Hand-over note: visit to the parcel group's central workshop

They need a tracked robot with an arm that drives into sea containers and loads or unloads loose cartons. People do this by hand now, and the heavy cartons injure backs. The workshop will build and maintain the machines for the group's own hubs, 50 a year, with fitters, a hoist and ordinary tools.

**The work**
- Cartons are 150 to 600 mm on a side and weigh 2 to 30 kg. They are packed tight across the full width, from the floor to 2.2 m, with only the front faces free.
- The rate is 400 cartons an hour.
- The hub's telescopic conveyor follows behind the machine. It runs at 0.5 m/s and sets between 800 and 1,000 mm high. When it backs up, three of the heaviest cartons must be able to wait on the machine.

**Where it has to fit**
- ISO 668 containers: door at least 2,286 wide and 2,261 mm high, inside at least 2,330 wide and 2,350 mm high.
- Hub gangways are 1.5 m wide. The trailer between hubs carries 1.5 t.
- Dock levellers slope up to 10 %. It should drive at 0.4 m/s or faster.

**Supply and surroundings**
- Docks have 380 V three-phase sockets of 32 A and no compressed air. Allow 12 kW. Shifts last eight hours.
- The docks are dusty, at 0 to 40 °C.

**Safety**
- People walk about the dock. The machine must stop for anyone who comes near on any side, with safety functions to PL d of ISO 13849-1.
- After a power cut, a lifted carton must stay held for at least 5 minutes.
- A dead machine must be towable out of a container.

**Money**
- They want to build it for 75,000 euros each, with no more than 40,000 euros of tooling for the series.

The designer's answer:

**What the container decides**

The door allows 2,261 mm of height. The trailer allows 1,500 kg. The hardest carton weighs 30 kg, is 600 mm deep and is held by its front face, so its weight hangs 300 mm beyond the gripper. These three cases size nearly everything.

**Putting the carton down beside the arm**

The arm could swing each carton round to the telescopic conveyor, but a stretched arm can't pass the container's walls. So the machine carries its own belt, and the arm lays cartons on it.

A central belt under a portal would need 905 + 600 = 1,505 mm of free height. With 420 mm from the arm's foot to its shoulder, the shoulder would stand at 1,925 mm and the elbow far above the door. The belt therefore runs along the right side, and the arm stands left of centre at y −180. Its shoulder is at 1,020 mm and the elbow's top at 2,150 mm.

It is tight: the J1 motor's pad is cast to radius 213 about J1 and passes the conveyor's bearer, 225 mm away, by 12 mm.

The belt is 500 mm wide, with its top at 905 mm. At 700°/s its drum of 80 mm moves it at 0.5 m/s. Three cartons weigh 883 N. At a friction of 0.4 on the stainless bed they ask 883 × 0.4 × 0.04 = 14 Nm of a drive rated at 25 Nm. Crowned drums centre the belt, and its lacing lets it be changed in place.

**An arm of our own**

The links are 800 mm, then 850 mm along and 210 mm up, which gives 1,676 mm from shoulder to wrist. For a small carton at the top corner, the gripper lies across, so the wrist is 1,005 mm to the side of J1 and 1,105 mm above the shoulder. Horizontal reach is √(1,676² − 1,105²) + 75 = 1,335 mm, which leaves √(1,335² − 1,005²) = 879 mm ahead of J1. The cups reach 437 mm further, well past the belt's nose at 828 mm.

The worst carton asks 279 Nm of the wrist: 294 N × 0.737 m = 217 Nm, and the rest is gripper and wrist. Catalogue arms with such a wrist weigh 500 kg or more. Ours weighs about 240 kg above its base, and the difference would take the machine past 1,500 kg. We buy motors, brakes and reducers, and make the links.

**What each joint is asked**

These are estimates with the worst carton, arm stretched:

- J1 turns about 375 kg·m², half of it the carton. Its peak of 2,450 Nm gives 6.5 rad/s², so it reaches 150°/s in 0.4 s. With the worst carton that is 30 × 6.5 × 2.49 = 486 N sideways, too much for the cups on a face 400 mm wide, so for heavy cartons the controller holds J1 to 1.5 rad/s² and 50°/s. A level swing then asks 29 + 8 + 1 = 38 N of a corner cup, which holds 43 N. In a stop, too, the drive brakes J1 that gently, in 0.6 s, before the spring brake closes. In a power cut all the arm's brakes lose their 24 V and close at once, so a buffered feed that lets the drives brake first has to be worked out. Its main bearings take 4,000 Nm of tilt, against about 2,000 Nm at rest.
- J2 holds about 1,870 Nm: carton 710, gripper 410, links 750. It is rated at 1,980 Nm (16.7 Nm × 140 × 0.85), with a peak of 3,500.
- J3 holds about 910 of 975 Nm.
- J4 holds about 270 of 280 Nm.
- J5 holds 279 of 280 Nm, with a peak of 450.
- J6 is rated at 48 Nm, so it holds 30 kg only to 163 mm off its axis; its peak is 145 Nm. Its bearings see 240 Nm of tilt at rest and 385 Nm in a hard stop, of 450.

The J5 motor sits 445 mm back along the forearm and drives by toothed belt, which keeps the wrist small. J4, J5 and J6 are hollow, so from J4 on the cables run inside, where cartons can't catch them. A slip ring in J6 feeds the gripper.

**Holding a carton by one face**

Tight stacks leave no gap for a clamp, so the gripper uses vacuum. With no compressed air on the dock, the choice is a pump on the vehicle or blowers in the gripper. A pump's hose would have to pass the 19 mm bore of J5 or hang outside among the cartons, and the blowers work through 24 mm. Three blowers sit in the gripper, each with its own valve and zone.

There are 102 cups in 6 rows of 17. At 45 kPa over 35 mm, a cup holds 43 N. On a face 400 mm wide, ten columns hold the worst carton, and the top row feels 88,300 × 107.5 / (10 × 32,360) = 29 N a cup, or 38 N when lifted at 0.3 g. Vacuum lifting asks for twice that, 76 N, so the carton could drop: the gripper needs a support that slides under it as it leaves the stack, and J2 to J5 need stronger drives, and J6 stronger bearings, to carry the heavier gripper. None of the changes still asked for in these notes is in the model below yet; this support with its drives and bearings, the buffered feed of the arm's brakes and drives, the smaller zones and the relief of the lower arm's screw seats hold up its release.

A 48 V, 2.5 Ah accumulator keeps 720 W of blowers running for 10 minutes at best. The valves need a signal to let go, so a broken signal lead keeps the grip.

**Standing and turning on timber floors**

The tracks are 200 mm wide and touch over 1,368 mm. Loaded with 120 kg of cartons, the machine presses on the floor with 13,900 N / 0.547 m² = 25 kPa.

With the arm straight out to the left, the carton hangs 2.17 m outside the track's centre. Even if all that J2 lifts, about 160 kg with gripper and carton, hung there, that is 350 kg·m against roughly 1,050 kg × 0.5 m = 525 kg·m of chassis.

A 10 % slope with 5 % of rolling resistance asks about 170 Nm of each track. Turning on the spot is worse: at a friction of 0.8, 0.8 × 13,900 N × 1.368 m / 4 is 3,800 Nm, or 610 Nm at each sprocket, and rolling resistance adds 56 Nm. Each drive is rated at 620 Nm, with a peak of 900. One turn of the 14-tooth sprocket moves the track 1,008 mm, so 180°/s gives 0.5 m/s.

**Power by trailing lead**

At a third of 12 kW, a shift uses 32 kWh, which is about 250 kg of battery and breaks the mass limit. A trailing lead feeds the rear inlet instead, with its pull taken by an anchor on the frame.

The cabinet fills the rear of the body. A filter fan of 230 m³/h carries off an estimated 800 W with about 10 K of rise. The large drives' braking resistors sit outside it.

**Seeing people on every side**

Four corner lidars can't see along the panels from their recesses, so one on each side sill and one at the rear fill in. A safety radar watches the front. There are stop buttons on both sides and at the rear. A stop has the drives of arm and tracks brake, drops the drives' supply 1 s later and leaves the vacuum on.

**Pieces for fifty machines a year**

The tooling budget rules out injection moulds and die casting.

- Hull and deck frame are cut, bent and welded S235, with 6 mm hull walls. Two full-depth ribs of 12 mm carry the arm's moment from sill to sill.
- Arm base and turret are sand-cast ductile iron. They load no lifting joint, so stiffness matters more than mass. Lower arm, elbow, forearm and wrist are sand-cast A356-T6. Castings have 2° of draft, cored rooms and milled seats.
- Under an M12 output screw, 60 kN on the bare head's 111 mm² would press 540 MPa into the aluminium. A 3 mm ring of wear steel spreads it at 45°, cut short by the ring's rim, to 293 mm², which still leaves 205 MPa, about the casting's yield. A thicker ring or less preload has to be worked out.
- The body's corners are vacuum-formed ABS with generous radii, and draw off outward. Panels are 2 mm DC01. Most of the arm's covers are printed in PA12.
- Sprockets are 450 HB wear steel, and road rollers are turned from C45.

**Building and reaching it again**

Hull and track drives come first, then the track frames, deck frame, wired backplate and panels. Turret, J1 reducer and base are joined on the bench and hoisted onto two dowels. Conveyor, lower arm, mast, elbow, forearm, wrist and gripper follow.

Input gears slide onto keyed shafts by hand, so no press force reaches a motor's bearings. The rear hatch opens to the track motors, a side cover to the controls, and a manual coupling releases the gripper. Besides hoist and hand tools, the fitters need a press for bearings and a heater for the J1 wheel, fitted at 120 °C; the workshop must be asked whether it has them.

**Check against the brief**

- **30 kg cartons:** missed for deep ones, whose grip lacks its margin. By estimate the joints hold 30 kg at rest within 163 mm of J6's axis, but with nothing spare at J5 and under a tenth at J2 to J4, which the stronger drives must mend too. At full acceleration J2 is estimated to need 3,850 Nm of its 3,500, and J3 1,630 of 1,600, and the cups bear only 0.3 g. So with heavy cartons the controller lifts and lowers at 0.3 g at most, and only while J1 stands: that asks about 1.3 × 1,870 = 2,430 Nm and 1.3 × 910 = 1,180 Nm.
- **Every carton size:** missed. A 30 kg carton 600 mm deep needs a face of about 360 × 255 mm for a 0.3 g lift, and that without margin. The narrowest zone's cups span 198 × 253 mm, so a carton with a narrower or lower face may bring its neighbour. The zones must be split until the smallest takes 3 × 3 cups, 118 × 124 mm, with its own valve. A carton 600 mm wide must lie 56 mm off the belt's centre to clear the arm's shoulder.
- **Floor to 2.2 m, full width:** the top corners are within reach. The lowest rows are to be tested, because the lower arm meets the conveyor when it leans far forward.
- **Loading:** not shown. How the arm takes a carton off the belt by the face that stays free, and draws the new support out of a tight stack, has to be worked out.
- **400 an hour:** to be tested. A 90° swing takes about 1 s of the 9 s available, or 2.4 s with a heavy carton, whose lift comes on top, but wide cartons can pass the turret only while the arm faces forward.
- **Door, gangway, trailer:** met, at 2,150 mm high, 1,280 mm wide of the gangway's 1,500, and 1,300 kg; the changes asked for must fit in the 200 kg left. With 2,109 mm from belt nose to towing eyes, the way round a gangway's corner is to be worked out.
- **Slope and speed:** met on torque, at 0.5 m/s. A turn on the spot asks more than the rated torque, though less than the peak; how long the motors bear it is to be worked out and tested.
- **Telescopic conveyor, waiting cartons:** height and speed met, at 905 mm and 0.5 m/s; three cartons take 1,800 of the belt's 1,900 mm. Even a strip of the bed as wide as the smallest carton would see only 294 × (517/4 − 150/8) / (150 × 1.5) = 144 MPa of 210. The smallest cartons' step across the gap behind the belt is to be tested.
- **Supply:** 380 V and 32 A met; the 12 kW is to be tested.
- **Dust and 40 °C:** to be tested; about 50 °C is expected in the cabinet, and its drives and accumulators must be checked against that.
- **People, PL d:** the sensors are rated for it; their fields and the whole chain are to be tested, and the chain's level calculated.
- **5 minutes' hold:** missed for a heavy carton on the move, which may drop as the arm's brakes close at once. Otherwise about 8 expected after losses, to be tested.
- **Towing:** met. The towing pins at the front face the cartons, so the rear sill carries two eyes of 10 mm plate for shackles. They stand above the hatch to the track motors and their brakes, which opens with the chains on. Even with both tracks blocked on a 10 % slope, a level pull of 13,900 N × (0.8 + 0.1) = 12,500 N drags the loaded machine out, or 6,250 N an eye. The sill's 3 mm wall bears about 70 N per mm of weld, so 9,800 N over an eye's 140 mm. One eye can't take the whole pull, so the chains need a balancing link.
- **Cost:** not costed; machine and tooling must be priced against 75,000 and 40,000 euros before release. Sand castings, formed corners, printed covers and bought drives serve it.

design.py (build123d, millimetres) builds the pieces and their assembly, and ends with product, the parts list, where each made piece names the folder of its shop programs. Part 1 of 7:

FILE: design.py
"""Tracked carton loading and unloading robot: crawler, belt conveyor, six-axis arm, camera mast and vacuum gripper."""
import math
from bisect import bisect
from collections import namedtuple
from contextlib import contextmanager
from functools import cache, partial
from itertools import accumulate

from build123d import *

# The front is -x, the robot's left is -y. Pairs of numbers lie across an axis: (y, z) across x, (x, z) across y, (x, y) across z.

# ---- Crawler
TRACK_Y, TRACK_W, TRACK_R, TRACK_T = 500, 200, 182, 30
TRACK_PITCH, SPROCKET_TEETH, SPROCKET_T, TOOTH_H, SPROCKET_TOOLING = 72, 14, 20, 18, 140
TRACK_LINKS, TOOTH_ROOT, TOOTH_TIP, TOOTH_PLAY, WINDOW_H = 52, 36, 16, 0.5, 21
GUIDE_IN, GUIDE_OUT, GUIDE_H = 13, 30, 22  # the track's guide ribs
IDLER_X, SPROCKET_X = -694, 674
WHEEL_R = TRACK_R - TRACK_T
IDLER_AT, SPROCKET_AT = (IDLER_X, TRACK_R), (SPROCKET_X, TRACK_R)
ROLLER_D, ROLLER_W, ROLLER_PITCH = 120, 140, 195
ROAD_ROLLERS = [(-497 + k * ROLLER_PITCH, TRACK_T + ROLLER_D / 2) for k in range(6)]
TOP_ROLLER_D = 60
TOP_ROLLERS = [(x, TRACK_R + WHEEL_R - GUIDE_H - TOP_ROLLER_D / 2) for x in (-260, 240)]
FORK, FORK_T = 75, 8  # half the gap between the track plates, and their thickness
SHIM_T = 2  # a pack at each end of an axle; together they take up 3 mm either way in the welded frame's gap
AXLE_HALF = FORK - SHIM_T
TRACK_BOSSES = [(x, 125) for x in (-585, -205, 185)] + [(x, 272) for x in (-400, -10, 380)]
COVER_POSTS = [(x, z) for x in (-560, 485) for z in (170, 285)]
COVER_Y = 94
JACK_X, JACK_T, YOKE_X, YOKE_T, YOKE_Y, YOKE_H = -465, 30, -546, 20, 33, 45  # the idler's yoke and the block that its nuts bear on
BEAM_X, BEAM_Z, BEAM_H, TUBE_T, CROSS_RAIL_T, BEARER_T = (-340, 440), 222, 50, 3, 4, 2
SPACER_D, SPACER_T, END_FLOAT, DRIVER_HOLE = 25, 2, 0.2, 28
HULL_X, HULL_Y, HULL_T, HULL_TOP, BELLY_Z, CHINE_Z = 830, 375, 6, 394, 64, 122
HULL_BOLTS = [(x, 405) for x in (-720, -560, -400, -220, -60, 120, 420, 720)]
HATCH_T, HATCH_GAP, HATCH_FOAM = 4, 2, 3
HATCH_SCREWS = [(y, z) for y in (-345, -100, 100, 345) for z in (148, 374)]
NOSE_X, NOSE_Y, NOSE_Z, TOW_PINS = -912, 275, 168, [(-872, -215), (-872, 215)]
RELEASE_AT = (-161, 317)
LABEL_HOLES = [(RELEASE_AT[0] + s * 26, 366) for s in (-1, 1)]

# ---- Body
BODY_X, BODY_Y, SKIRT_Z, DECK_Z, LID_Z, PANEL_T = 845, 600, 450, 768, 863, 2
CORNER_L, CORNER_R, CORNER_T, REAR = 205, 50, 3.25, 30  # the body is longer by REAR behind the origin
SEAM_X, SEAM_Y, REAR_X, REAR_SEAM = BODY_X - CORNER_L, BODY_Y - CORNER_L, BODY_X + REAR, BODY_X + REAR - CORNER_L
BEVELS = {"Front": (81, 32), "Rear": (54, 16)}  # how deep a corner is cut off, and the depth of its recess
FLOOR_X, FLOOR_Y, FLOOR_Z, FLOOR_CUT = 852, 618, 400, 112
BUMPER_OUT, BUMPER_IN = 22, 10
SILL, POST, SIDE_SILL_L, END_SILL_L = 60, 40, 1360, 840
SILL_Z, FRAME_Z, CABINET_Z, STEP_RUN = FLOOR_Z + SILL, DECK_Z - PANEL_T, LID_Z - PANEL_T, 116
POST_X, POST_Y, END_POST_X, END_POST_Y = SEAM_X - 22, 560, 805, SEAM_Y - 22
PANEL_SCREW_Z = (520, 700)
TRIM_GAP, GLUE_LINE, TAPE_T = 0.5, 0.15, 1.1  # at the formed skins' trimmed edges, in their glued joints, and the foam under the lamps that are stuck on them
CORNER_FEET, CORNER_SCREWS = [(-30, 108), (30, 108)], [(-18, 105), (60, 105)]
LEDGE, LEDGE_T, APRON_T, APRON_SCREWS, CORNER_SILL_L, CORNER_SILL_T = 139, 6, 4, [(-80, 436), (80, 436)], 218, 6
LAMP_Z, LIDAR_Z, MARKERS, MARKER_Z, MARKER_SIZE, SKIRT_NOTCHES = 600, 644, (-175, -127, 127, 175), 585, (32, 34), (-580, -264)
SIDE_LIDAR_AT, LIDAR_BOSS_T, SILL_HOLE, REAR_LIDAR_AT = (SKIRT_NOTCHES[1], 440), 8, 25, (0, LIDAR_Z)  # they look along the panels; those on the sills between skirt and bumper
WELL_X0, WELL_X1, WELL_Y0, WELL_Y1, STEP_X = -570, 165, -360, 43, -66
GRILLES, GRILLE_Z, GRILLE_T, GRILLE_SCREW = (-268, -444), 802, 1, (56, 26)
WALL_SCREWS = [(WELL_X1 + 32, y) for y in (-480, -260, 40, 480)]
WALL_Y, WALL_VENTS, WALL_VENT_Z, SIGNAL_WAY_Y, SKIRT_LIP = 538, [*range(-520, -400, 16), *range(-356, -240, 16), *range(-116, 110, 16)], 532, 345, 17
FAN_AT, FAN_CUT, FAN_DEPTH = (195, 610), 224, 95
RESISTORS, RESISTOR_SPAN, RESISTOR_WAY_Y = [(110 + 80 * k, 672) for k in range(5)], 150, 190
LID_SCREWS = [(183, -520), (183, -60), (600, -584), (REAR_X - 16, -440), (REAR_X - 16, -60)]
STRIPS = {"Long lens": (674, [(0, 701)]), "Short lens": (295, [(-192, 495), (192, 495)])}
STRIP_H, POCKET_Z, RANGER_Z = 22, 595, 518
STOP_AT, STOP_DEPTH = (-580, 704), 46  # set back from the seam so that its contacts clear post and rail
SERVICE_AT, GUARD_SCREWS = (415, 595), [(x, -17) for x in (240, 520, 820)]
SERVICE_SCREWS = [(SERVICE_AT[0] + x, SERVICE_AT[1] + z) for x in (-200, 0, 200) for z in (-120, 120)]
INLET_AT, ISOLATOR_AT, REAR_STOP_AT, RECEIVER_AT, DATA_AT = (-250, 560), (-250, 690), (-100, 690), (-170, 690), (-100, 560)
BRAKE_BUTTONS, REMOTE_AT, MAGNET_H = [(-325, 730 - 45 * k) for k in range(6)], (-10, 540), 7  # J1 at the top; the remote control's place when it is stowed
ANCHOR_Z, ANCHOR_T, LEAD_CLIP_AT, TOW_EYE_Y = 436, 10, (905, -24), 215
BEACON_AT, BEACON_Z, POLE_D, POLE_T = (740, -520), 1325, 18, 3
BACKPLATE_Z, BACKPLATE_T, BACKPLATE_MOUNTS = 421, 6, [(x, y) for x in (262, 738) for y in (-485, 0, 485)]
FLOOR_STUDS, PLATE_STUDS, PLATE_STUD_L = [(777, y) for y in (-350, -280, -120)], [(744, -240), (744, -80)], 20  # one for each earth conductor
DRIVE_X, DIN_X, CONTROL_X, CABLE_WAY_Z = 380, 690, 350, 512
DIN_RAILS = {"Power rail": (DIN_X, (-463, 168, 463)), "Control rail": (CONTROL_X, (284, 492))}  # place and screws; the controls lie behind the service cover

# ---- Conveyor
BELT_Z, BELT_T, BELT_W, DRUM_D, DRUM_L = 905, 3, 500, 80, 513
DRUM_T, DRUM_SEAT, DRUM_SEAT_L, CROWN, CROWN_L = 4, 74, 18, 1.2, 125  # the drums taper toward both ends, which centres the belt
TAIL_X, HEAD_X, RAIL_Y0, RAIL_Y1, RAIL_T, RAIL_Z = -1095, 805, 65, 590, 4, 808
BELT_Y, DRUM_Z = (RAIL_Y0 + RAIL_Y1) / 2, BELT_Z - BELT_T - DRUM_D / 2
BEARER_X0, BEARER_X1, BEARER_Y = -745, 638, (75, 565)
TIE_BOLTS = [(s * POST_X, y) for s in (-1, 1) for y in (160, 480)]
BED_T, BED_SCREWS = 3, [(x, 880) for x in (-900, -380, 140, 660)]
DRUM_GAP, TAKE_UP_SCREWS = (RAIL_Y1 - RAIL_Y0 - DRUM_L) / 2, [(TAIL_X + 78, DRUM_Z + s * 22) for s in (-1, 1)]
TAKE_UP_END, TAKE_UP_T, TAKE_UP, LET_OFF, JACK_OFF = TAIL_X + 126, 12, 32, 10, 9  # the tail drum moves out by TAKE_UP and back by LET_OFF
DRIVE_SPAN, DRIVE_LEAN = 224, 28  # HTD 8M belt of 640
GEARMOTOR_AT = (HEAD_X - DRIVE_SPAN * math.sin(math.radians(DRIVE_LEAN)), DRUM_Z - DRIVE_SPAN * math.cos(math.radians(DRIVE_LEAN)))

# ---- Arm
J1_AT, FOOT_Z, SHOULDER_X, SHOULDER_Z = (-310, -180), 600, -75, 1020
LOWER_ARM, ELBOW_RISE, FOREARM, FLANGE_Z = 800, 210, 850, -116
J2_LEAN, J4_ROLL, J5_TILT, J6_TURN = 6, -7, 4, 5
FOOT_L, FOOT_W, FOOT_T, FOOT_BOLTS, FOOT_DOWELS = 370, 340, 25, [(x, y) for x in (-161, 161) for y in (-130, 130)], [(0, -150), (0, 150)]
J1_BACK, J2_BACK, J3_BACK, J4_BACK, J5_BACK, J6_BACK = 806, 30, 58, -135, 38, -58  # the reducers' back faces
RELIEF = 1  # behind a reducer's spigot, so that only its flange seats
MILLED_PLAY = 0.1  # in those seats of the bought reducers' outputs that are too wide for the boring head
HARNESS_D, HARNESS_BEND, HARNESS_PORT, HARNESS_PORT_AT = 22, 70, 44, (112, 20)  # its plug, 40 across, passes the ports before their split grommets go in
ARM_CABLES = [(HARNESS_D, -2, 13), (10, 12, -8), (8, -18, -2), (12, -6, -15)]  # diameter and place in the bore of J1: harness, J1 motor, sensors, J2 motor
TRACK_CABLES = [(10, 16, -30), (10, 20, 28)]  # in the same cable grip
CLIP_AT, CLIP_Z, CLIP_POST_H, ELBOW_POST_H, CLIP_T = (122, 37), 841, 55, 90, 2
RING_D, RING_TOP, BARREL_D, MAST_PAD_Z = 330, 846, 256, 1143
J1_MOTOR_AT, J1_MOTOR_Z, J2_MOTOR_Y, J3_MOTOR_Y, J1_GREASE = (78, -104), 856, -8, 36, [(85, 41)]
J1_PAD_R = 213  # the corner of the J1 motor's pad swings past the conveyor's bearer
MODULE, PINION_TEETH, WHEEL_TEETH, GEAR_Z, GEAR_W, BACKLASH, WHEEL_BORE, GEAR_ROOM = 2, 30, 100, 810, 18, 0.12, 80, 210
J1_STOP_R, J2_STOP_R, J3_STOP_R, STOP_T, BUFFER_D, BUFFER_L, J2_STOP_BACK = 163, 150, 122, 8, 32, 28, 30
STOP_SCREW, STOP_LIFT, CLAMP_T, MARK_D, MARK_DEPTH = 16, 10, 3, 4, 4
DRAINS = {"J1": (150, 70), "J2": (120, 66), "J3": (240, 44)}  # angle and level of the grease outlet in a reducer's case, across the gear from its nipple
ARM_FACE, ARM_FLOOR, ARM_MID, ARM_CAP, ARM_WALL, CAP_NECK = 130, 160, 195, 256, 14, 19
ARM_ROWS = [(-110, -110, 110, 150, 250, (4, 7), ARM_MID), (15, -110, 110, 150, 252, (4, 7), ARM_MID), (150, -72, 124, 153, 255, (3.4, 7), ARM_MID),
            (305, -34, 135, 155, 255, (3, 7), ARM_MID), (480, -20, 136, 155, 255, (3, 7), ARM_MID), (650, -38, 120, 155, 253, (3, 7), ARM_MID),
            (785, -84, 88, 152, 248, (3.6, 7), ARM_MID), (886, -86, 86, 150, 246, (4, 7), ARM_MID)]
ARM_HOLES, ARM_HOLE_D = [(26, 236), (46, 414), (42, 590)], 56
ARM_PADS, ARM_PAD_Y, ARM_PAD_SPAN = [(86, 302), (94, 510)], 151, 70  # for the clamps of a tool's hoses
ELBOW_HUB_D, ELBOW_Y0, HOOD_X0, HOOD_X1 = 208, -40, -262, -122
HOOD_ROWS = [(-272, -84, 84, -84, 84, 2, 0), (-250, -94, 94, -92, 94, 2, 0), (-220, -104, 104, -102, 112, 2, 0), (-190, -107, 107, -104, 123, 2, 0), (-112, -108, 108, -104, 124, 2, 0)]
NECK = [(-252, 170), (-240, 80, 120), (-190, -5, 150), (-50, -94, 60), (20, -60), (20, 94), (-128, 94, 20), (-128, 170)]
J4_MOTOR_X, J4_MOTOR_R, J4_MOTOR_DIP, END_PLATE_T = -182, 96, 42, 1.5
J4_SEAT = Plane((J4_MOTOR_X, 0, ELBOW_RISE), (1, 0, 0), (0, -math.cos(math.radians(J4_MOTOR_DIP)), -math.sin(math.radians(J4_MOTOR_DIP)))).offset(J4_MOTOR_R)
HOOD_SCREWS = [(-96, ELBOW_RISE), (96, ELBOW_RISE), (0, ELBOW_RISE + 106)]
JUNCTION_Z, JUNCTION_SCREWS = 106, [(-44, 10), (34, 10)]
TURRET_TOOLING, ELBOW_TOOLING = [polar(157, angle) for angle in (10, 80, 210, 255)], [polar(95, angle) for angle in (30, 120, 210, 300)]  # hold the castings on the mill
HORN_SCREWS = [(-205, 52), (-180, 38)]
ROOT_X, BELT_FACE, PLATE_Y, J5_MOTOR_X, WRIST_R = 582, 92, 56, 445, 78
FOREARM_ROWS = [(196, -66, 66, -64, 95, (5, 2), 0), (300, -70, 70, -69, 95, (5, 2), 0), (445, -76, 76, -76, 95, (4.5, 2), 0),
                (510, -79, 79, -79, 95, (4, 2), 0), (555, -80, 80, -80, 82, (2.3, 2), 0), (575, -80, 80, -80, 80, (2, 2), 0)]
FOREARM_ROOM = [(140, -52, 52, -52, 52, (2, 2), 0), (265, -54, 54, -54, 53, (2, 2), 0), (320, -63, 63, -62, 76, (3.5, 2), 0),
                (445, -69, 69, -69, 76, (3.5, 2), 0), (510, -71, 71, -71, 76, (3, 2), 0), (556, -66, 66, -66, 66, (2, 2), 0)]
WRIST_ROWS = [(-53, -70, 76, -52, 52, 3, 0), (-10, -70, 76, -56, 56, 3, 0), (22, -72, 76, -64, 64, 2.6, 0), (38, -74, 75, -74, 74, 2, 0), (64, -74, 74, -74, 74, 2, 0)]
BELT_COVER_SEAM, BELT_COVER_END = 200, 530
GAUGE_COVER_AT, GAUGE_COVER_T = (114, 0), 3
BELT_COVER_SCREWS = [(-67, 0), (170, -51), (170, 51), (230, -51), (230, 51), (519, 0)]
MOTOR_PLATE_SCREWS = [(J5_MOTOR_X + x, z) for x in (-53, 53) for z in (-38, 38)]
SLEEVE_D, SLEEVE_T, SLEEVE_RIM, SLEEVE_RIM_T = 22, 1.5, 56, 3
J5_BORE, PULLEY_Y, PULLEY_RECESS, PULLEY_PCD = SLEEVE_D + 2, BELT_FACE + 8, 5, 32
SOCKET_THREAD, SOCKET_L, PLUG_D, PLUG_L = 15, 7, 18, 42  # of the J4 and J5 motors
J5_CABLE_D, WRIST_CABLE_D, J5_CABLE_LEAN = 8, 6, 34
DUCT_W, DUCT_T, DUCT_H, DUCT_RAMP, DUCT_SCREWS, DUCT_SLOT = 31, 2, 36.5, (34, 100), [(114, 0), (275, 0)], (305, 360)
TONGUE_X, TONGUE_T, TONGUE_Z, TONGUE_END = 334, 15, 9, -20  # the duct's arm inside the forearm, which buries its screws' tips
J5_CLIP_AT, FOREARM_CAP_SCREW, WRIST_CLIP_AT, TWIN_EYE = (-9, TONGUE_Z), (12, TONGUE_Z), (-8, 33), (8.5, 4.5)
FOREARM_CAP_D, FOREARM_CAP_X, FOREARM_CAP_DEPTH, FOREARM_CAP_T = 103, 260, 36, 2.5
PLATE_RAMP, PLATE_STEP_Y = (144, 178), 42
WRIST_RECESS, WRIST_RECESS_X, WRIST_DRAIN = (-16, 18, -34, 14), -51, Plane((-32, -37, -54), (0, 0, 1), (-1, -1, 0)).offset(22)
WRIST_FACE, HAND_HOLE, HAND_HOLE_Z, WRIST_CAP_SCREWS = -49, 44, 26, [(-13, -6), (13, -6)]
J6_SCREW_SEAT = 9.5  # what the counterbores leave of the J6 reducer's flange
TOOL_PCD, TOOL_RECESS = 63, 40  # ISO 9409-1-63-4-M6

# ---- Mast and shroud, from the J1 axis
MAST, MAST_AT, MAST_WALL, MAST_TOP = 100, (18, -262), 4, 2020
MAST_X0, MAST_Y0 = MAST_AT[0] - MAST / 2, MAST_AT[1] - MAST / 2
MAST_PLATE_Z, SHROUD_LIFT, SHROUD_T, SHROUD_TOP_T = MAST_PAD_Z + 15, 10, 3, 2.8  # the top thins as it is formed
SHROUD_Z = MAST_PLATE_Z + SHROUD_LIFT + SHROUD_TOP_T
MAST_PLATE_BOLTS = [(x, y) for x in (-118, -32) for y in (6, 26)]
SHROUD_PLAN = [(-208, 46, 22), (-208, -320, 110), (140, -320, 70), (208, -200, 70), (208, 46, 50)]
SHROUD_SCREWS, DISH_SCREWS = [(-110, -185), (-110, -40), (100, -260)], [(130, -165), (156, -165)]
HUB_SCREWS, BRACKET_SCREWS, STEREO_SCREWS = [(10, -170), (110, -170)], [(-120, -150), (-120, -120)], (-22, 22)
BAND_SCREWS, STEREO_AT, SHROUD_VENT = [(-37, 1021), (50, 1060)], (-135, 1030), (-4, 1113)
WINDOW_Z, WINDOW_L, HEAD_Z, MODULE_Z = 1740, 506, 1946, 1422
HEAD_SCREWS, MODULE_SCREWS = [(18, 1868), (18, 2008)], [(54, MODULE_Z - 34), (54, MODULE_Z + 34)]
DISH_D, DISH_TILT = 256, 30
DISH = Plane((270, -283, 1215), (1, 0, 0), (0, -math.cos(math.radians(DISH_TILT)), math.sin(math.radians(DISH_TILT))))

# ---- Gripper, from the wrist centre
CABLE_TUBE_D, CABLE_TUBE_T, SLIP_RING_SHAFT, SLIP_RING_TOP, SLIP_RING_END = 9, 1, 7.5, FLANGE_Z + 16, FLANGE_Z - 30
BOX_X, BOX_Y, BOX_TOP, BOX_T, CHEEK_T = 110, 213, -120, 1.5, 10
CARRIER_Z, MANIFOLD_Z, MANIFOLD_T, GASKET_T, GASKET_GAP, CUP_PLATE_T = -150, -376, 12, 2, 1.7, 5
CUP_PLATE_Z = MANIFOLD_Z - MANIFOLD_T - GASKET_GAP
CUP_Z, CUP_H, FACE_X, FACE_Y = CUP_PLATE_Z - CUP_PLATE_T, 42, 130, 340
CUPS = [((i - 2.5) * 43, (k - 8) * 40) for i in range(6) for k in range(17)]
ZONES, ZONE_PORTS = [(-327, -107), (-93, 93), (107, 327)], [(0, y) for y in (-140, 0, 140)]
GAUGE_PORTS = [(88, y) for y in (-125, 0, 125)]
FACE_SCREWS = [(x, s * y) for x in (-122, 122) for s in (-1, 1) for y in (20, 100, 180, 260, 333)] + [(0, s * y) for s in (-1, 1) for y in (100, 333)]
STIFFENER_X, STIFFENER_SCREWS = 55, (-300, -100, 100, 300)
STIFFENER_SECTION = [(-10, 0), (10, 0), (10, 20), (7, 20), (7, 3), (-7, 3), (-7, 20), (-10, 20)]  # channel 20 x 20 x 3
COVER_SCREW_Y, COVER_SCREW_Z = 155, (CARRIER_Z - 5, -322)
CHEEK_SCREWS, CARRIER_SCREWS, VENT_SCREWS = (-85, 0, 85), (-62, 0, 62), [(12, -350), (30, -135)]
VENT_NOTCHES = [(78, -138 - 42 * k) for k in range(3)] + [(CARRIER_SCREWS[2], CARRIER_Z - 5 - 38 * k) for k in range(2)]
BOX_FAN_AT, BOX_FAN_T, BOX_FAN_PITCH = (-70, -255), 25, 71.5
EYES, EYE_Z, EYE_WAY_X = [(-120, -223), (-120, 223)], -334, -88
SIGHT_HOLES = [(x - 2, y) for x, y in EYES]  # the carton sensors look down through the plates' rim, between two cups
BOARD_L, BOARD_W, BOARD_T, BOARD_HOLES, BOARD_LIFT = 110, 80, 1.6, [(x, y) for x in (-50, 50) for y in (-35, 35)], 8
BOARD_PLUGS = (-24, -12, 0, 12, 24)
GRIPPER_BOARD_AT, CABINET_BOARD_AT, TOOL_TERMINAL_SCREWS = (0, 125), (520, 400), [(72, -33), (72, 33)]

PITCH = {3: 0.5, 4: 0.7, 5: 0.8, 6: 1, 8: 1.25, 10: 1.5, 12: 1.75, 15: 1, 16: 2, 22: 1.5, 30: 1.5, 9.73: 0.907}
CLEAR = {3: 3.4, 4: 4.5, 5: 5.5, 6: 6.6, 8: 9, 10: 11, 12: 13.5, 16: 17.5}
G18, BUTTON_HOLE, DRAFT = 9.73, 22.3, 2  # G1/8 port; IEC 60947-5-1 button hole; draft of the castings
SLOPE = math.tan(math.radians(DRAFT))
EDGE_BREAK = 0.3  # the chamfer on the open cut edges of track covers, deck, lid, conveyor rails and gripper; they are drawn square

# Bought drives, to catalogue sizes
Servo = namedtuple("Servo", "rating frame corner pilot pcd screw shaft reach stator brake encoder kg bore", defaults=[0])
SERVOS = {"J1": Servo("3 kW 9.6 Nm 3000 rpm", 130, 165, 110, 145, 8, 24, 48, 165, 45, 30, 13),
          "J2": Servo("3.5 kW 16.7 Nm 2000 rpm (3300 at most)", 176, 230, 114.3, 200, 12, 35, 60, 150, 50, 35, 22),
          "J3": Servo("2 kW 9.6 Nm 2000 rpm (3300 at most)", 130, 165, 110, 145, 8, 24, 48, 118, 38, 28, 10),
          "Wrist": Servo("1 kW 3.2 Nm 3000 rpm (5000 at most)", 80, 104, 70, 90, 5, 16, 26, 97, 28, 22, 3.6),
          "J6": Servo("0.4 kW 1.3 Nm 3000 rpm, hollow shaft", 60, 80, 50, 70, 4, 22, 22, 58, 22, 18, 1.5, 9.1),
          "Track": Servo("2.5 kW 8 Nm 3000 rpm, hand release", 130, 165, 110, 145, 8, 24, 48, 145, 45, 30, 12)}
Reducer = namedtuple("Reducer", "kind flange spigot seat thick length pcd count screw out out_pcd out_screw sleeve kg")
REDUCERS = {"J1": Reducer("hollow cycloidal reducer 36:1, 1400 Nm, with angular-contact main bearings for 4000 Nm of tilt and lip seal", 286, 236, 36, 18, 86, 262, 12, 10, 190, 140, 12, 86, 26),
            "J2": Reducer("cycloidal reducer 140:1, 2000 Nm, with angular-contact main bearings and lip seal", 250, 206, 56, 20, 104, 228, 12, 10, 168, 120, 12, 50, 25),
            "J3": Reducer("cycloidal reducer 120:1, 1000 Nm, with angular-contact main bearings and lip seal", 200, 164, 36, 16, 76, 183, 12, 8, 132, 92, 10, 38, 11.5),
            "J4": Reducer("hollow reducer 120:1, 320 Nm mean, 600 Nm peak, with hypoid input, crossed roller bearing and lip seals", 168, 140, 10, 10, 137, 154, 8, 6, 112, 84, 8, 30, 7),
            "J5": Reducer("hollow strain wave reducer size 32, 120:1, 281 Nm mean, 459 Nm peak, sealed, with crossed roller bearing", 142, 112, 14, 10, 42, 128, 8, 5, 100, 80, 6, 40, 3.1),
            "J6": Reducer("hollow cycloidal reducer 50:1, 85 Nm, 170 Nm peak, sealed, with motor flange and two roller main bearings for 450 Nm of tilt", 110, 88, 26, 14, 44, 98, 8, 4, 78, 56, 5, 34, 2.3),
            "Track": Reducer("right-angle planetary gearbox 90:1, 900 Nm, flange output on tapered roller bearings", 216, 170, 95, 16, 121, 194, 8, 10, 140, 104, 12, 40, 34)}
# A reducer's input gear comes loose, and slides onto the motor's keyed shaft: where it starts and ends, where the shaft's tip lies in it, and the length of its draw screw
INPUT_GEARS = {"J2": (-30, 90, 22, 70), "J3": (-17, 62, 26, 40), "J4": (5, 39, 26, 16), "J6": (5, 29, None, None), "Track": (8, 109, 48, 70)}
SHAFT_TAPS = {16: (5, 12.5), 24: (8, 22), 35: (8, 22)}  # thread and depth in the end of a motor's shaft
KEYED_PLAY, J6_KEY_AT = 0.02, 13  # an H7 hub on an h6 shaft; the level of the J6 motor's key, and of the set screw across from it
GEARBOX_MOTOR = Plane((-130, 0, -180), (0, 0, -1), (1, 0, 0))

# Switchgear and controls: what it is, size, grams, place
DRIVE = "servo drive 400 V 3.5 kW, 30 A peak, with brake chopper, safe torque off, safe stop 1, safe limits and brake output"
PLATE_UNITS = {"Servo drive": (DRIVE, (180, 72, 170), 2600, [(DRIVE_X, -430 + 82 * k) for k in (0, 1, 2, 6, 7)]),
               "Small servo drive": ("servo drive 400 V 1 kW, 9 A peak, with its own braking resistor, safe torque off and brake output", (180, 50, 170), 1400, [(DRIVE_X, -430 + 82 * k) for k in (3, 4, 5)]),
               "Belt inverter": ("frequency inverter 400 V 0.75 kW with safe torque off", (180, 68, 170), 1500, [(DRIVE_X, 226)]),
               "Arm controller": ("EtherCAT motion controller 24 V 40 W", (100, 170, 150), 2500, [(560, -400)]),
               "Vision computer": ("fanless industrial computer 24 V 90 W with PoE ports", (100, 220, 150), 3800, [(560, -180)]),
               "Mains filter": ("three-phase mains filter 480 V 36 A", (100, 120, 90), 1800, [(560, 20)]),
               "Brake relays": ("relay module 24 V with eight separate two-pole force-guided relays of 6 A, enable input and feedback loop", (190, 76, 90), 700, [(530, 312)]),
               "Blower buffer": ("DC UPS 48 V 20 A with charger, fuse, protection, thermistor and 2.5 Ah LiFePO4 accumulator", (200, 50, 150), 2600, [(530, 475)])}
RAIL_UNITS = {"Breaker": ("four-pole circuit breaker 400 V C32 with overload, short-circuit and residual-current trip", (70, 72, 80), 450, [(DIN_X, -420)]),
              "Contactor": ("safety contactor 400 V 32 A, coil 24 V", (76, 45, 95), 500, [(DIN_X, -358), (DIN_X, -310)]),
              "Power terminals": ("finger-safe power distribution terminal block 400 V 63 A", (70, 100, 50), 400, [(DIN_X, -235)]),
              "Drive breaker": ("three-pole circuit breaker 400 V 16 A", (76, 45, 90), 350, [(DIN_X, -160 + 46 * k) for k in range(5)]),
              "Branch breaker": ("three-pole circuit breaker 400 V 10 A", (70, 54, 80), 350, [(DIN_X, 76), (DIN_X, 132)]),
              "Control supply": ("power supply 400 V to 24 V 20 A", (76, 66, 125), 1300, [(DIN_X, 210)]),
              "Blower supply": ("current-limited power supply 400 V to 48 V 20 A", (76, 96, 125), 2500, [(DIN_X, 294)]),
              "Buffer unit": ("DC UPS 24 V 10 A with charger, four fused outputs and 2.2 Ah lead accumulator", (76, 120, 170), 3200, [(DIN_X, 405)]),
              "Circuit protector": ("eight-channel electronic fuse 24 V, 2 to 10 A", (76, 70, 110), 300, [(CONTROL_X, 314)]),
              "Safety controller": ("modular two-channel safety controller 24 V, 36 inputs", (76, 68, 110), 450, [(CONTROL_X, 385)]),
              "PLC": ("PLC 24 V with Ethernet switch and RS-485", (76, 70, 80), 400, [(CONTROL_X, 456)])}

BLUE, BLACK, GREY, WHITE = "#2f74dc paint", "#2b2b2e paint", "#505054 paint", "#f2f2f4 paint"
S235, DC01, C45, ALU, ALU_SHEET, PA12 = "mild steel S235", "steel DC01", "steel C45", "aluminium 6061-T6", "aluminium 5052-H32", "PA12"
IRON, A356, GEAR_STEEL, WEAR_STEEL = "ductile iron", "aluminium A356", "case-hardening steel 16MnCr5", "wear steel 450 HB"  # the A356 is ordered from the foundry in temper T6
ADD, CUT, KEEP, CENTRE = Mode.ADD, Mode.SUBTRACT, Mode.INTERSECT, [(0, 0)]


# ================================================================ Features
# An axis is "x", "y", "z" or a Plane. Machined features are entered in a table, from which the machine programs are written.
Feature = namedtuple("Feature", "kind d start end more")
PIECES, MAKERS, FEATURES, _table = {}, {}, {}, []


def enter(name, entry, build):
    """Lists a piece, and gives the function that builds it once."""
    @cache
    def make():
        _table.clear()
        part = build()
        FEATURES[name] = list(_table)
        return part
    make.piece, PIECES[name], MAKERS[name] = name, entry, make
    return make


def title(function):
    return function.__name__[5:].replace("_", " ").capitalize()


def made(material, finish, **more):
    return lambda f: enter(title(f), {"folder": f.__name__[5:], "material": material, "finish": finish, **more}, f)


def bought(what, grams, finish, **more):
    return lambda f: enter(title(f), {"bought": what, "grams": grams, "finish": finish, **more}, f)


def across(axis, level):
    return axis.offset(level) if isinstance(axis, Plane) else {"x": Plane.YZ.offset(level), "y": Plane.XZ.offset(-level), "z": Plane.XY.offset(level)}[axis[-1]]


def toward(axis):
    return axis.z_dir if isinstance(axis, Plane) else Vector(*(float(axis[-1] == k) for k in "xyz")) * (-1 if axis[0] == "-" else 1)


def spot(axis, level, p=(0, 0)):
    return across(axis, level).from_local_coords((p[0], p[1], 0))


def facing(axis, level, p=(0, 0)):
    """The place whose z points along the axis, which may carry a sign."""
    return Plane(spot(axis, level, p), across(axis, 0).x_dir, toward(axis)).location


def polar(r, angle, centre=(0, 0)):
    return centre[0] + r * math.cos(math.radians(angle)), centre[1] + r * math.sin(math.radians(angle))


def circle_of(pcd, count, centre=(0, 0)):
    return [polar(pcd / 2, (k + 0.5) * 360 / count, centre) for k in range(count)]


def four(a, b, centre=(0, 0)):
    return [(centre[0] + i * a, centre[1] + k * b) for i in (-1, 1) for k in (-1, 1)]


def on_plan(place, p):
    return tuple((place * Pos(*p)).position)[:2]


def rect(a0, a1, b0, b1, r=0):
    return [(a0, b0, r), (a1, b0, r), (a1, b1, r), (a0, b1, r)]


def about(centre, a, b, r=0):
    return rect(centre[0] - a / 2, centre[0] + a / 2, centre[1] - b / 2, centre[1] + b / 2, r)


def octagon(flats, r=0):
    return [(*p, r) for p in circle_of(flats / math.cos(math.pi / 8), 8)]


def hexagon(flats):
    return [polar(flats / math.sqrt(3), 60 * k) for k in range(6)]


def outline(points):
    """A face from corners (a, b) or (a, b, radius)."""
    runs = []
    for before, p, after in zip([points[-1], *points], points, [*points[1:], points[0]]):
        at, r = Vector(*p[:2]), p[2] if len(p) > 2 else 0
        u, v = (Vector(*before[:2]) - at).normalized(), (Vector(*after[:2]) - at).normalized()
        half = math.acos(max(-1, min(1, u.dot(v)))) / 2
        runs.append([at + u * r / math.tan(half), at + (u + v).normalized() * (r / math.sin(half) - r), at + v * r / math.tan(half)] if r else [at])
    edges = []
    for run, following in zip(runs, [*runs[1:], runs[0]]):
        edges += [Edge.make_three_point_arc(*run)] if len(run) > 1 else []
        edges += [Edge.make_line(run[-1], following[0])] if (run[-1] - following[0]).length > 1e-6 else []
    face = Face(Wire(edges))
    return face if face.normal_at().Z > 0 else -face


def inset(points, by):
    """The corners of an anticlockwise outline, moved inward."""
    out = []
    for before, p, after in zip([points[-1], *points], points, [*points[1:], points[0]]):
        u, v = (Vector(*p[:2]) - Vector(*before[:2])).normalized(), (Vector(*after[:2]) - Vector(*p[:2])).normalized()
        shift = Vector(-u.Y - v.Y, u.X + v.X) * (by / (1 + u.dot(v)))
        out.append((p[0] + shift.X, p[1] + shift.Y, max(p[2] - math.copysign(1, u.cross(v).Z) * by, 1) if len(p) > 2 and p[2] else 0))
    return out


def pattern(axis, sketch, a, b, at, mode):
    """A sketch, extruded from level a to level b, at each place of a pattern."""
    add([Solid.extrude(across(axis, a).location * Pos(*p) * sketch, toward(axis) * (b - a)) for p in at], mode=mode)


def prism(axis, points, a, b, mode=ADD, at=CENTRE):
    pattern(axis, outline(points), a, b, at, mode)


def disc(axis, d, a, b, at=CENTRE, mode=ADD):
    pattern(axis, Face(Wire.make_circle(d / 2)), a, b, at, mode)


def hole(axis, d, a, b, at=CENTRE):
    disc(axis, d, a, b, at, CUT)


def slot(axis, long, wide, a, b, at=CENTRE):
    prism(axis, about((0, 0), long, wide, min(long, wide) / 2), a, b, CUT, at)


def turned(axis, profile, at=CENTRE, mode=ADD):
    """A body of revolution from corners (diameter, level) or (diameter, level, radius)."""
    shape = Solid.revolve(Plane.XZ * outline([(p[0] / 2, *p[1:]) for p in profile]), 360, Axis.Z)
    add([facing(axis, 0, p) * shape for p in at], mode=mode)
    if mode == ADD:
        note("turned", axis, 0, 0, 1, at, profile)


def stepped(axis, levels, mode=ADD):
    """A ruled loft through outlines: (level, corners)."""
    add(Solid.make_loft([across(axis, level) * outline(points).outer_wire() for level, points in levels], ruled=True), mode=mode)


def drafted(axis, points, a, parting, b, mode=ADD):
    """A prism from a to b that narrows both ways from the parting."""
    stepped(axis, [(v, inset(points, SLOPE * abs(v - parting))) for v in dict.fromkeys((a, parting, b))], mode)


def boss(axis, d, root, tip, at=CENTRE, mode=ADD, r=3):
    """A drafted round, d across at its tip."""
    turned(axis, [(0, root), (d + 2 * SLOPE * abs(tip - root), root), (d, tip, r), (0, tip)], at, mode)


def gable(a0, a1, half):
    """An outline from a0 to a1 along its middle, whose two ends are drafted away from that middle."""
    return [(a0, 0), (a0 + SLOPE * half, -half), (a1 - SLOPE * half, -half), (a1, 0), (a1 - SLOPE * half, half), (a0 + SLOPE * half, half)]


def swapped(points):
    return [(p[1], p[0], *p[2:]) for p in reversed(points)]


def bend_radius(t):
    return t if t < 3 else 1.5 * t


def bent(axis, path, t, a, b):
    """Sheet along a path, with the metal on the path's left; a third number is a bend's own inside radius."""
    ways = [(Vector(*q[:2]) - Vector(*p[:2])).normalized() for p, q in zip(path, path[1:])]
    right, left = [], []
    for p, u, v in zip(path, [ways[0], *ways], [*ways, ways[-1]]):
        shift, turn, r = Vector(-u.Y - v.Y, u.X + v.X) * (t / (1 + u.dot(v))), u.cross(v).Z, p[2] if len(p) > 2 else bend_radius(t)
        right.append((p[0], p[1], (r + t * (turn > 0)) * (abs(turn) > 1e-6)))
        left.append((p[0] + shift.X, p[1] + shift.Y, (r + t * (turn < 0)) * (abs(turn) > 1e-6)))
    prism(axis, right + left[::-1], a, b)


def box_tube(axis, w, h, wall, a, b):
    prism(axis, about((0, 0), w, h, 2 * wall), a, b)
    prism(axis, about((0, 0), w - 2 * wall, h - 2 * wall, wall), a, b, CUT)


def note(kind, axis, d, a, b, at=CENTRE, more=None):
    _table.extend(Feature(kind, d, spot(axis, a, p), spot(axis, b, p), more) for p in at)


def drill_point(axis, d, a, b, past, at):
    way = math.copysign(1, b - a)
    turned(axis, [(0, a), (d, a), (d, b + way * past), (0, b + way * (past + 0.3 * d))], at, CUT)


def drill(axis, d, a, b, at=CENTRE):
    hole(axis, d, a, b, at)
    note("drill", axis, d, a, b, at)


def blind_hole(axis, d, a, b, at=CENTRE, kind="drill"):
    drill_point(axis, d, a, b, 1, at)
    note(kind, axis, d, a, b, at, True)


def tap(axis, m, a, b, at=CENTRE, blind=False):
    hole(axis, m, a, b, at)
    if blind:
        drill_point(axis, m - PITCH[m], a, b, 2 * PITCH[m], at)
    note("tap", axis, m, a, b, at, blind)


def ream(axis, d, a, b, at=CENTRE):
    hole(axis, d, a, b, at)
    note("ream", axis, d, a, b, at)


def seat(axis, d, a, b, at=CENTRE, cored=0, lead=0):
    """A milled round pocket or spot face from a down to b. cored: what is open already; lead: the chamfer at its mouth."""
    mouth = [(d + 2 * lead, a), (d, a + math.copysign(lead, b - a))] if lead else [(d, a)]
    turned(axis, [(0, a), *mouth, (d, b), (0, b)], at, CUT)
    note("seat", axis, d, a, b, at, (cored, lead))


def pocket(axis, points, a, b, kind="pocket"):
    """A milled rectangular pocket, or with kind "face" a flat that is open all round."""
    prism(axis, points, a, b, CUT)
    note(kind, axis, 2 * points[0][2], a, b, more=[spot(axis, b, p) for p in points])


def zero_mark(axis, level, p):
    """One of two holes, on either side of a joint, that take the setting gauge's pins when the joint stands at its zero. The axis points out of the metal."""
    out = -1 if axis[0] == "-" else 1
    blind_hole(axis[1], MARK_D, level + 3 * out, level - MARK_DEPTH * out, [p], "mark")


def stud(m, a, b, axis="z", at=CENTRE):
    disc(axis, m, a, b, at)
    note("stud", axis, m, a, b, at)


# ================================================================ Sculpted bodies
def section(x, y0, y1, z0, z1, n, mid, slope, side):
    """The outline across X at x: y0 to y1 wide at height mid, z0 to z1 high. n: 2 an ellipse, 3 full, 6 nearly square; (above, below) if they differ. Both halves lean in from mid by slope, the draft."""
    y, half, edges = (y0 + y1) / 2, (y1 - y0) / 2, []
    for high, power in zip((z1 - mid, z0 - mid), n if isinstance(n, tuple) else (n, n)):
        if abs(high) < 1e-6:
            edges.append(Edge.make_line((x, y1, mid), (x, y0, mid)))
            continue
        lean = min(slope * abs(high), 0.6 * half)
        turns = [k * math.pi / 400 for k in range(401)]
        rise = [abs(math.sin(t)) ** (2 / power) if 0 < k < 400 else 0 for k, t in enumerate(turns)]
        fine = [Vector(x, y + (half - lean * r) * math.copysign(abs(math.cos(t)) ** (2 / power), math.cos(t)), mid + high * r) for t, r in zip(turns, rise)]
        run = [0, *accumulate((b - a).length for a, b in zip(fine, fine[1:]))]
        spots = [(bisect(run, s := run[-1] * k / 12) - 1, s) for k in range(1, 12)]
        points = [fine[0], *(fine[i] + (fine[i + 1] - fine[i]) * ((s - run[i]) / (run[i + 1] - run[i])) for i, s in spots), fine[-1]]
        ways = [Vector(0, -lean, way * high).normalized() * (run[-1] / 12) for way in (1, -1)]
        edges.append(Edge.make_spline(points, ways, parameters=list(range(13)), scale=False))
    return Wire([edges[side < 0], Edge.make_line((x, y0, mid), (x, y1, mid))] if side else edges)


def rounded(s, depth, how):
    """Rows that close the end s over depth: a "dome", a barrel about "y" or "z" (which narrows at its tip, for draft), or "flat" with an edge of that radius."""
    x, y0, y1, z0, z1, n, mid = s
    y, out = (y0 + y1) / 2, []
    for f in (0.12, 0.2, 0.3, 0.4, 0.5, 0.6, 0.7, 0.8, 0.87, 0.93, 0.97, 0.99, 1):
        fy, fz = {"dome": (f, f), "y": (1, f), "z": (f, 1 - (1 - f) ** 4 * 1.3), "flat": (1, 1)}[how]
        edge = abs(depth) * (1 - f) * (how == "flat")
        out.append((x + depth * (1 - math.sqrt(1 - f * f)), y + (y0 - y) * fy + edge, y + (y1 - y) * fy - edge, mid + (z0 - mid) * fz + edge, mid + (z1 - mid) * fz - edge, n, mid))
    return out


def even(rows):
    """Rows at even steps, on curves that pass through the given ones and never overshoot them: a loft through uneven sections bulges."""
    flat = [(*r[:5], *(r[5] if isinstance(r[5], tuple) else (r[5], r[5])), r[6]) for r in rows]
    steps = [math.hypot(b[0] - a[0], max(abs(v - u) for u, v in zip(a[1:5], b[1:5]))) for a, b in zip(flat, flat[1:])]
    rates = [[(v - u) / h for u, v in zip(a, b)] for a, b, h in zip(flat, flat[1:], steps)]
    slopes = [rates[0], *([2 * p * q / (p + q) if p * q > 0 else 0 for p, q in zip(a, b)] for a, b in zip(rates, rates[1:])), rates[-1]]
    out, count = [], min(max(round(sum(steps) / 15), 20), 40)
    for i in range(count):
        s, k = i * sum(steps) / (count - 1), 0
        while k < len(steps) - 1 and s > steps[k]:
            s, k = s - steps[k], k + 1
        t, h = s / steps[k], steps[k]
        r = [(1 + 2 * t) * (1 - t) ** 2 * a + t * (1 - t) ** 2 * h * p + t * t * (3 - 2 * t) * b + t * t * (t - 1) * h * q for a, b, p, q in zip(flat[k], flat[k + 1], slopes[k], slopes[k + 1])]
        out.append((*r[:5], (r[5], r[6]), r[7]))
    return out


def laid(rows, wall, start, end, past):
    rows = [(*r[:5], r[5] if len(r) > 5 else 2.5, r[6] if len(r) > 6 else (r[3] + r[4]) / 2) for r in rows]
    if wall:
        slope = lambda k, i: (rows[min(k + 1, len(rows) - 1)][i] - rows[max(k - 1, 0)][i]) / (rows[min(k + 1, len(rows) - 1)][0] - rows[max(k - 1, 0)][0])
        rows = [(r[0], *(r[i] + wall * math.hypot(1, slope(k, i)) * (1 if i % 2 else -1) for i in range(1, 5)), *r[5:]) for k, r in enumerate(rows)]
    for way, how in ((1, start), (-1, end)):
        first, rest = (rows[0], rows[1:]) if way > 0 else (rows[-1], rows[-2::-1])
        first = (first[0] + way * (wall if how else -past * bool(wall)), *first[1:])
        rows = ((rounded(first, way * max(how[0] - wall, 1), how[1]) if how else [first]) + rest)[::way]
    return even(rows)


def body(rows, wall=0.0, start=None, end=None, side=0, past=1.0, draft=1.5, at=Plane.XY):
    """A smooth solid along X through rows (x, y0, y1, z0, z1, n, mid); n and mid may be left off; mid = z0 (a flat bottom) is for solid bodies with square or dome ends only.
    start, end: (depth, "dome", "y", "z" or "flat") closes that end inside the first or last x, round or with an edge radius, and the next row lies further in than depth; None cuts it square and leaves it open.
    With wall: the room inside, which runs past an open end. side: 1 or -1 gives only what lies above or below mid; a room then reaches 1 past it, so that a half shell is the one less the other. at: where X, Y and Z lie."""
    rows = [(*r[:6], r[6] - side * bool(wall)) for r in laid(rows, wall, start, end, past)]
    near = [(rows[max(k - 1, 0)], rows[min(k + 1, len(rows) - 1)]) for k in range(len(rows))]
    steep = [min(math.hypot(1, max(abs(b[1] - a[1]), abs(b[2] - a[2])) / (b[0] - a[0])), 4) for a, b in near]
    return Solid.make_loft([at * section(*r, math.tan(math.radians(draft)) * s, side) for r, s in zip(rows, steep)])


# ================================================================ Standard parts and bought units
SCREW_HEADS = {"Cap": ("ISO4762", {3: (5.5, 3, 2.5), 4: (7, 4, 3), 5: (8.5, 5, 4), 6: (10, 6, 5), 8: (13, 8, 6), 10: (16, 10, 8), 12: (18, 12, 10), 16: (24, 16, 14)}),
               "Button": ("ISO7380", {4: (7.6, 2.2, 2.5), 5: (9.5, 2.75, 3), 6: (10.5, 3.3, 4), 8: (14, 4.4, 5), 10: (17.5, 5.5, 6)}),
               "Hex": ("ISO4017", {8: (13, 5.3, 0), 10: (16, 6.4, 0), 16: (24, 10, 0)}),
               "Tapping": ("TAPPING", {4.2: (8, 3.4, 2.5)})}
PILOT = 3.3  # for 4.2 tapping screws


def make_screw(style, m, length):
    d, h, key = SCREW_HEADS[style][1][m]
    shank = [(0, -length), (0.8, -length), (m, 3.4 - length)] if style == "Tapping" else [(0, -length), (m, -length)]
    head = {"Cap": [(d, 0), (d, h)], "Hex": [(m, h)]}.get(style, [(d, 0), (d, 0.3 * h), (0.55 * d, h)])
    with BuildPart() as part:
        turned("z", [*shank, (m, 0), *head, (0, h)])
        prism("z", hexagon(key or d), h, 0.45 * h if key else 0, CUT if key else ADD)
    return part.part


def make_ring(bore, d, h):
    with BuildPart() as part:
        turned("z", rect(bore, d, 0, h))
    return part.part


def make_nut(m, flats, h):
    with BuildPart() as part:
        prism("z", hexagon(flats), 0, h)
        tap("z", m, 0, h)
    return part.part


def make_clinch_nut():
    with BuildPart() as part:
        turned("z", [(5, -0.9), (6.4, -0.9), (6.4, 0), (8.7, 0), (8.7, 2), (5, 2)])
    return part.part


RIVET_HOLE = {6: 9, 8: 11}


def make_rivet_nut(m):  # its rim, and the bulge that setting raises behind the wall, are left off
    with BuildPart() as part:
        disc("z", RIVET_HOLE[m], 0, -2 * m)
        tap("z", m, 0, -2 * m)
    return part.part


def make_dowel(d, length):
    with BuildPart() as part:
        disc("z", d, 0, length)
        chamfer(part.edges().filter_by(GeomType.CIRCLE), d / 10)
    return part.part

BEARING_D, BEARING_BORE, BEARING_W, BEARING_FIT, PRESS = 47, 20, 14, 0.012, 0.03  # the turning outer rings are pressed into N7 seats; the inner rings slide on h6 axles
BEARING = "BEARING 6204"  # ordered as 2RS C3: sealed and greased for life
enter("Bearing inner ring", {"bought": BEARING}, partial(make_ring, BEARING_BORE, 28.6, BEARING_W))
enter("Bearing outer ring", {"bought": BEARING}, partial(make_ring, 28.7, BEARING_D, BEARING_W))
enter("Nut M16", {"bought": "ISO4032 M16"}, partial(make_nut, 16, 24, 14.8))
enter("Nut M8", {"bought": "ISO4032 M8"}, partial(make_nut, 8, 13, 6.8))
enter("Weld nut M8", {"bought": "hexagon weld nut DIN 929 M8", "grams": 5, "finish": "steel"}, partial(make_nut, 8, 14, 6.5))
enter("Nut M10", {"bought": "ISO4032 M10"}, partial(make_nut, 10, 16, 8.4))
enter("Nut M6", {"bought": "ISO4032 M6"}, partial(make_nut, 6, 10, 5.2))
enter("Nut M4", {"bought": "ISO4032 M4"}, partial(make_nut, 4, 7, 3.2))
enter("Threaded insert", {"bought": "INSERT M4x6"}, partial(make_ring, 4, 5, -6))
enter("Gasket spacer", {"bought": "spacer washer 6.4 x 12 x 2", "grams": 1.3, "finish": "zinc steel"}, partial(make_ring, 6.4, 12, HATCH_GAP))
enter("Axle shim", {"bought": "pack of shim washers 10.5 x 30 in steps of 0.1, made up to suit from 0.5 to 3.5", "grams": 10, "finish": "steel"}, partial(make_ring, 10.5, 30, SHIM_T))
enter("Sealing washer", {"bought": "bonded sealing washer M5", "grams": 0.4, "finish": "zinc steel"}, partial(make_ring, 5.2, 10, 1))
enter("Cable bush", {"bought": "nylon cable bush 10 x 10", "grams": 0.5, "finish": "black plastic"}, partial(make_ring, 7, 10.08, CHEEK_T))
for size in RIVET_HOLE:
    enter(f"Rivet nut M{size}", {"bought": f"knurled steel blind rivet nut M{size}, flush head", "grams": size - 2.5, "finish": "zinc steel"}, partial(make_rivet_nut, size))
enter("Clinch nut", {"bought": "CLINCH M5"}, make_clinch_nut)
enter("Foot dowel", {"bought": "ISO2338 12x40"}, partial(make_dowel, 12, 40))
enter("Panel nut", {"bought": "lock nut M22x1.5 for panel devices", "grams": 8, "finish": "zinc steel"}, partial(make_nut, 22, 27, 5))
LIP_SEALS = {"J1": (70, 90, 10), "J2": (50, 72, 10), "J3": (38, 55, 8)}
for key, sizes in LIP_SEALS.items():
    enter(f"{key} lip seal", {"bought": "radial shaft seal DIN 3760 %dx%dx%d" % sizes, "material": "rubber NBR", "grams": 30, "finish": "black rubber"}, partial(make_ring, sizes[0], sizes[1] + 0.3, sizes[2]))


def make_o_ring(bore, cord):
    with BuildPart() as part:
        Torus((bore + cord) / 2, cord / 2)
    return part.part


GROOVE = 2.5
for key, sizes in {**{key: (REDUCERS[key].spigot - 2 * GROOVE, 3) for key in LIP_SEALS}, "Hub": (44, 2), "J1 motor": (104, 2.5)}.items():
    enter(f"{key} O-ring", {"bought": "ORING %gx%g" % sizes}, partial(make_o_ring, *sizes))


@bought("hexagon screw plug G1/8 with captive seal", 8, "zinc steel")
def make_drain_plug():
    with BuildPart() as part:
        prism("z", hexagon(13), 0, 6)
        stud(G18, 0, -8)
    return part.part


@bought("hexagon socket pipe plug DIN 906 G1/8", 4, BLUE)
def make_socket_plug():
    with BuildPart() as part:
        stud(G18, 0, -8)
        prism("z", hexagon(5), 0, -4, CUT)
    return part.part


@bought("grease nipple DIN 71412 G1/8", 8, "zinc steel")
def make_grease_nipple():
    with BuildPart() as part:
        prism("z", hexagon(11), 0, 4)
        turned("z", [(0, 4), (5, 4), (5, 8), (6.5, 10), (4, 13), (0, 13)])
        stud(G18, 0, -6)
    return part.part


def key_of(shaft):
    """Width of a DIN 6885 key, and how far it reaches from the axis."""
    return {16: (5, 10), 20: (6, 12.5), 22: (6, 13.5), 24: (8, 15), 35: (10, 20.5), 80: (12, 43)}[shaft]


def shaft_key(shaft, a, b):
    wide, top = key_of(shaft)
    prism("z", rect(shaft / 2 - 2, top, -wide / 2, wide / 2), a, b)


def keyway(shaft, a, b):
    wide, top = key_of(shaft)
    prism("z", rect(0, top + 0.3, -wide / 2, wide / 2), a, b, CUT)


def keyed_bore(shaft, a, b):
    """A hub's sliding fit, with its lead-in at a."""
    turned("z", [(0, a), (shaft + 1, a), (shaft + KEYED_PLAY, a + 0.5), (shaft + KEYED_PLAY, b), (0, b)], mode=CUT)
    keyway(shaft, a, b)


def hollow_shaft_key(mode):
    """The key of the J6 motor, or its seat, which leaves 2.5 of the shaft's 6 mm wall."""
    wide, top = key_of(SERVOS["J6"].shaft)
    prism("x", about((0, J6_KEY_AT), wide, 14, wide / 2), top - wide, top, mode)


@bought("parallel key DIN 6885 A 6 x 6 x 14", 4, "steel")
def make_j6_motor_key():
    with BuildPart() as part:
        hollow_shaft_key(ADD)
    return part.part


def flange_of(s):
    return round(s.frame / 10)


def length_of(s):
    return s.stator + s.brake + s.encoder


def plug_of(s):
    """The mouth of a motor's hybrid socket: to the side, or to the back if the shaft is hollow."""
    return Vector(0.42 * s.frame, 0, (2 if s.bore else s.encoder / 2) - length_of(s))


def make_stator(s):
    with BuildPart() as part:
        prism("z", about((0, 0), s.frame, s.frame), 0, -flange_of(s))
        disc("z", s.corner, 0, -flange_of(s), mode=KEEP)
        prism("z", octagon(s.frame - 2, 6), -flange_of(s), -s.stator)
        turned("z", [(0, 0), (s.pilot - 0.04, 0), (s.pilot - 0.04, 2.5), (s.pilot - 1, 3), (0, 3)])
        hole("z", CLEAR[s.screw], 0, -flange_of(s), circle_of(s.pcd, 4))
        hole("z", s.frame / 2 + 1, -15, 9 - s.stator)
        hole("z", s.shaft + 0.1, 3, -s.stator)
    return part.part


def make_rotor(s):
    with BuildPart() as part:
        turned("z", [(math.ceil(s.bore), 8 - length_of(s)), (s.shaft, 8 - length_of(s)), (s.shaft, 10 - s.stator), (s.frame / 2, 10 - s.stator), (s.frame / 2, -16),
                     (s.shaft, -16), (s.shaft, s.reach - 1), (s.shaft - 2, s.reach), (math.ceil(s.bore), s.reach)])
        if s.bore:
            hollow_shaft_key(CUT)
        else:
            shaft_key(s.shaft, s.reach * 0.4, s.reach - 2)
            m, deep = SHAFT_TAPS[s.shaft]
            tap("z", m, s.reach, s.reach - deep)
    return part.part


def make_brake(s):
    with BuildPart() as part:
        prism("z", octagon(s.frame - 4, 6), -s.stator, -s.stator - s.brake)
        hole("z", s.shaft + 0.1, -s.stator, -s.stator - s.brake)
    return part.part


def cap_screws_of(s):
    return [(0, -s.frame / 5), (0, s.frame / 5)]


def make_encoder(s):
    back, mouth, threaded = -length_of(s), plug_of(s), s == SERVOS["Wrist"]
    with BuildPart() as part:
        turned("z", [(s.bore, back), (0.6 * s.frame, back, 2), (0.6 * s.frame, back + s.encoder), (s.shaft + 2, back + s.encoder), (s.shaft + 2, back + 6), (s.bore, back + 6)])
        prism("x", about((0, back + s.encoder / 2), s.encoder - 4, s.encoder - 4, 3), s.frame / 4, mouth.X + 7 * bool(s.bore) - SOCKET_L * threaded)
        if threaded:
            stud(SOCKET_THREAD, mouth.X - SOCKET_L, mouth.X, "x", [(0, mouth.Z)])
        if not s.bore:
            tap("z", 4, back, back + 10, cap_screws_of(s))
    return part.part


@bought("keyed hybrid motor plug 630 V, straight, with M15 x 1 locking ring and cable grip", 30, "chrome")
def make_motor_plug():
    with BuildPart() as part:
        turned("z", [(0, 0), (PLUG_D, 0), (PLUG_D, 14), (PLUG_D - 1, 14), (PLUG_D - 1, PLUG_L - 10), (12, PLUG_L), (0, PLUG_L)])
        tap("z", SOCKET_THREAD, 0, SOCKET_L + 2)
    return part.part


for key, servo in SERVOS.items():
    for word, build, share, finish in (("stator", make_stator, 0.66, BLACK), ("rotor", make_rotor, 0.16, "steel"), ("brake", make_brake, 0.14, BLACK), ("encoder", make_encoder, 0.04, "black plastic")):
        enter(f"{key} motor {word}", {"bought": f"AC servo motor 400 V {servo.rating}, with sealed bearings, 24 V spring brake and multi-turn absolute encoder that needs no cell", "grams": round(1000 * servo.kg * share), "finish": finish}, partial(build, servo))


def drain_of(key):
    r, (angle, level) = REDUCERS[key], DRAINS[key]
    return Plane((0, 0, level), (*polar(1, angle + 90), 0), (*polar(1, angle), 0)).offset((r.flange if level < r.seat + r.thick else r.spigot - 1) / 2)


def make_reducer_case(key):
    """z = 0 is the back face, or the front of the track gearbox's flange; the output is toward +z."""
    r = REDUCERS[key]
    with BuildPart() as part:
        if key == "Track":
            turned("z", [(0, -110), (r.spigot, -110), (r.spigot, -r.thick), (r.flange, -r.thick), (r.flange, 0), (r.spigot, 0), (r.spigot, r.seat - 2), (r.spigot - 4, r.seat),
                         (r.out + 0.2, r.seat), (r.out + 0.2, 0), (42, 0), (42, -109), (0, -109)])
            prism("x", about((0, -180), 136, 140, 10), GEARBOX_MOTOR.origin.X, 70)
            hole("z", 42, -100, -202)
            hole(GEARBOX_MOTOR, r.sleeve + 0.2, 0, 130)
            hole(GEARBOX_MOTOR, SERVOS[key].pilot, 0, 6)
            tap(GEARBOX_MOTOR, 8, 0, 20, circle_of(SERVOS[key].pcd, 4))
            tap("z", r.screw, 0, -r.thick, circle_of(r.pcd, r.count))
        elif key == "J4":
            turned("z", [(r.out + 0.2, 0), (r.flange, 0), (r.flange, r.thick), (r.spigot - 0.08, r.thick), (r.spigot - 0.08, r.length - 9), (r.spigot - 2, r.length - 8), (r.out + 0.2, r.length - 8)])
            hole("z", CLEAR[r.screw], 0, r.thick, circle_of(r.pcd, r.count))
            hole("x", r.sleeve + 0.2, 0, r.spigot, [(0, J4_BACK - J4_MOTOR_X)])
        else:
            floor, front = {"J5": (6, r.length - 4), "J6": (12, r.length - 3.5)}.get(key, (4, r.length - 8))
            turned("z", [(r.sleeve + 0.2, 0), (r.spigot - 2, 0), (r.spigot - 0.08, 1), (r.spigot - 0.08, r.seat), (r.flange, r.seat), (r.flange, r.seat + r.thick), (r.spigot - 1, r.seat + r.thick),
                         (r.spigot - 1, front), (r.out + 0.2, front), (r.out + 0.2, floor), (r.sleeve + 0.2, floor)])
            hole("z", CLEAR[r.screw], r.seat, r.seat + r.thick, circle_of(r.pcd, r.count))
            if key in LIP_SEALS:
                turned("z", rect(r.spigot - 2 * GROOVE, r.spigot + 1, r.seat - 10, r.seat - 6), mode=CUT)
                tap(drain_of(key), G18, 0, -10)
                hole(drain_of(key), 6, -10, (r.out - r.flange) / 2 - 1)
            if key == "J5":
                hole("z", SLEEVE_RIM, 0, SLEEVE_RIM_T)
                tap("z", 4, 0, floor - 1, [(WRIST_CLIP_AT[0], -WRIST_CLIP_AT[1])])
            if key == "J6":
                hole("z", 7.5, r.seat + J6_SCREW_SEAT, r.seat + r.thick, circle_of(r.pcd, r.count))
                hole("z", SERVOS[key].pilot, 0, 4)
                tap("z", 4, 0, 10, circle_of(SERVOS[key].pcd, 4))
    return part.part
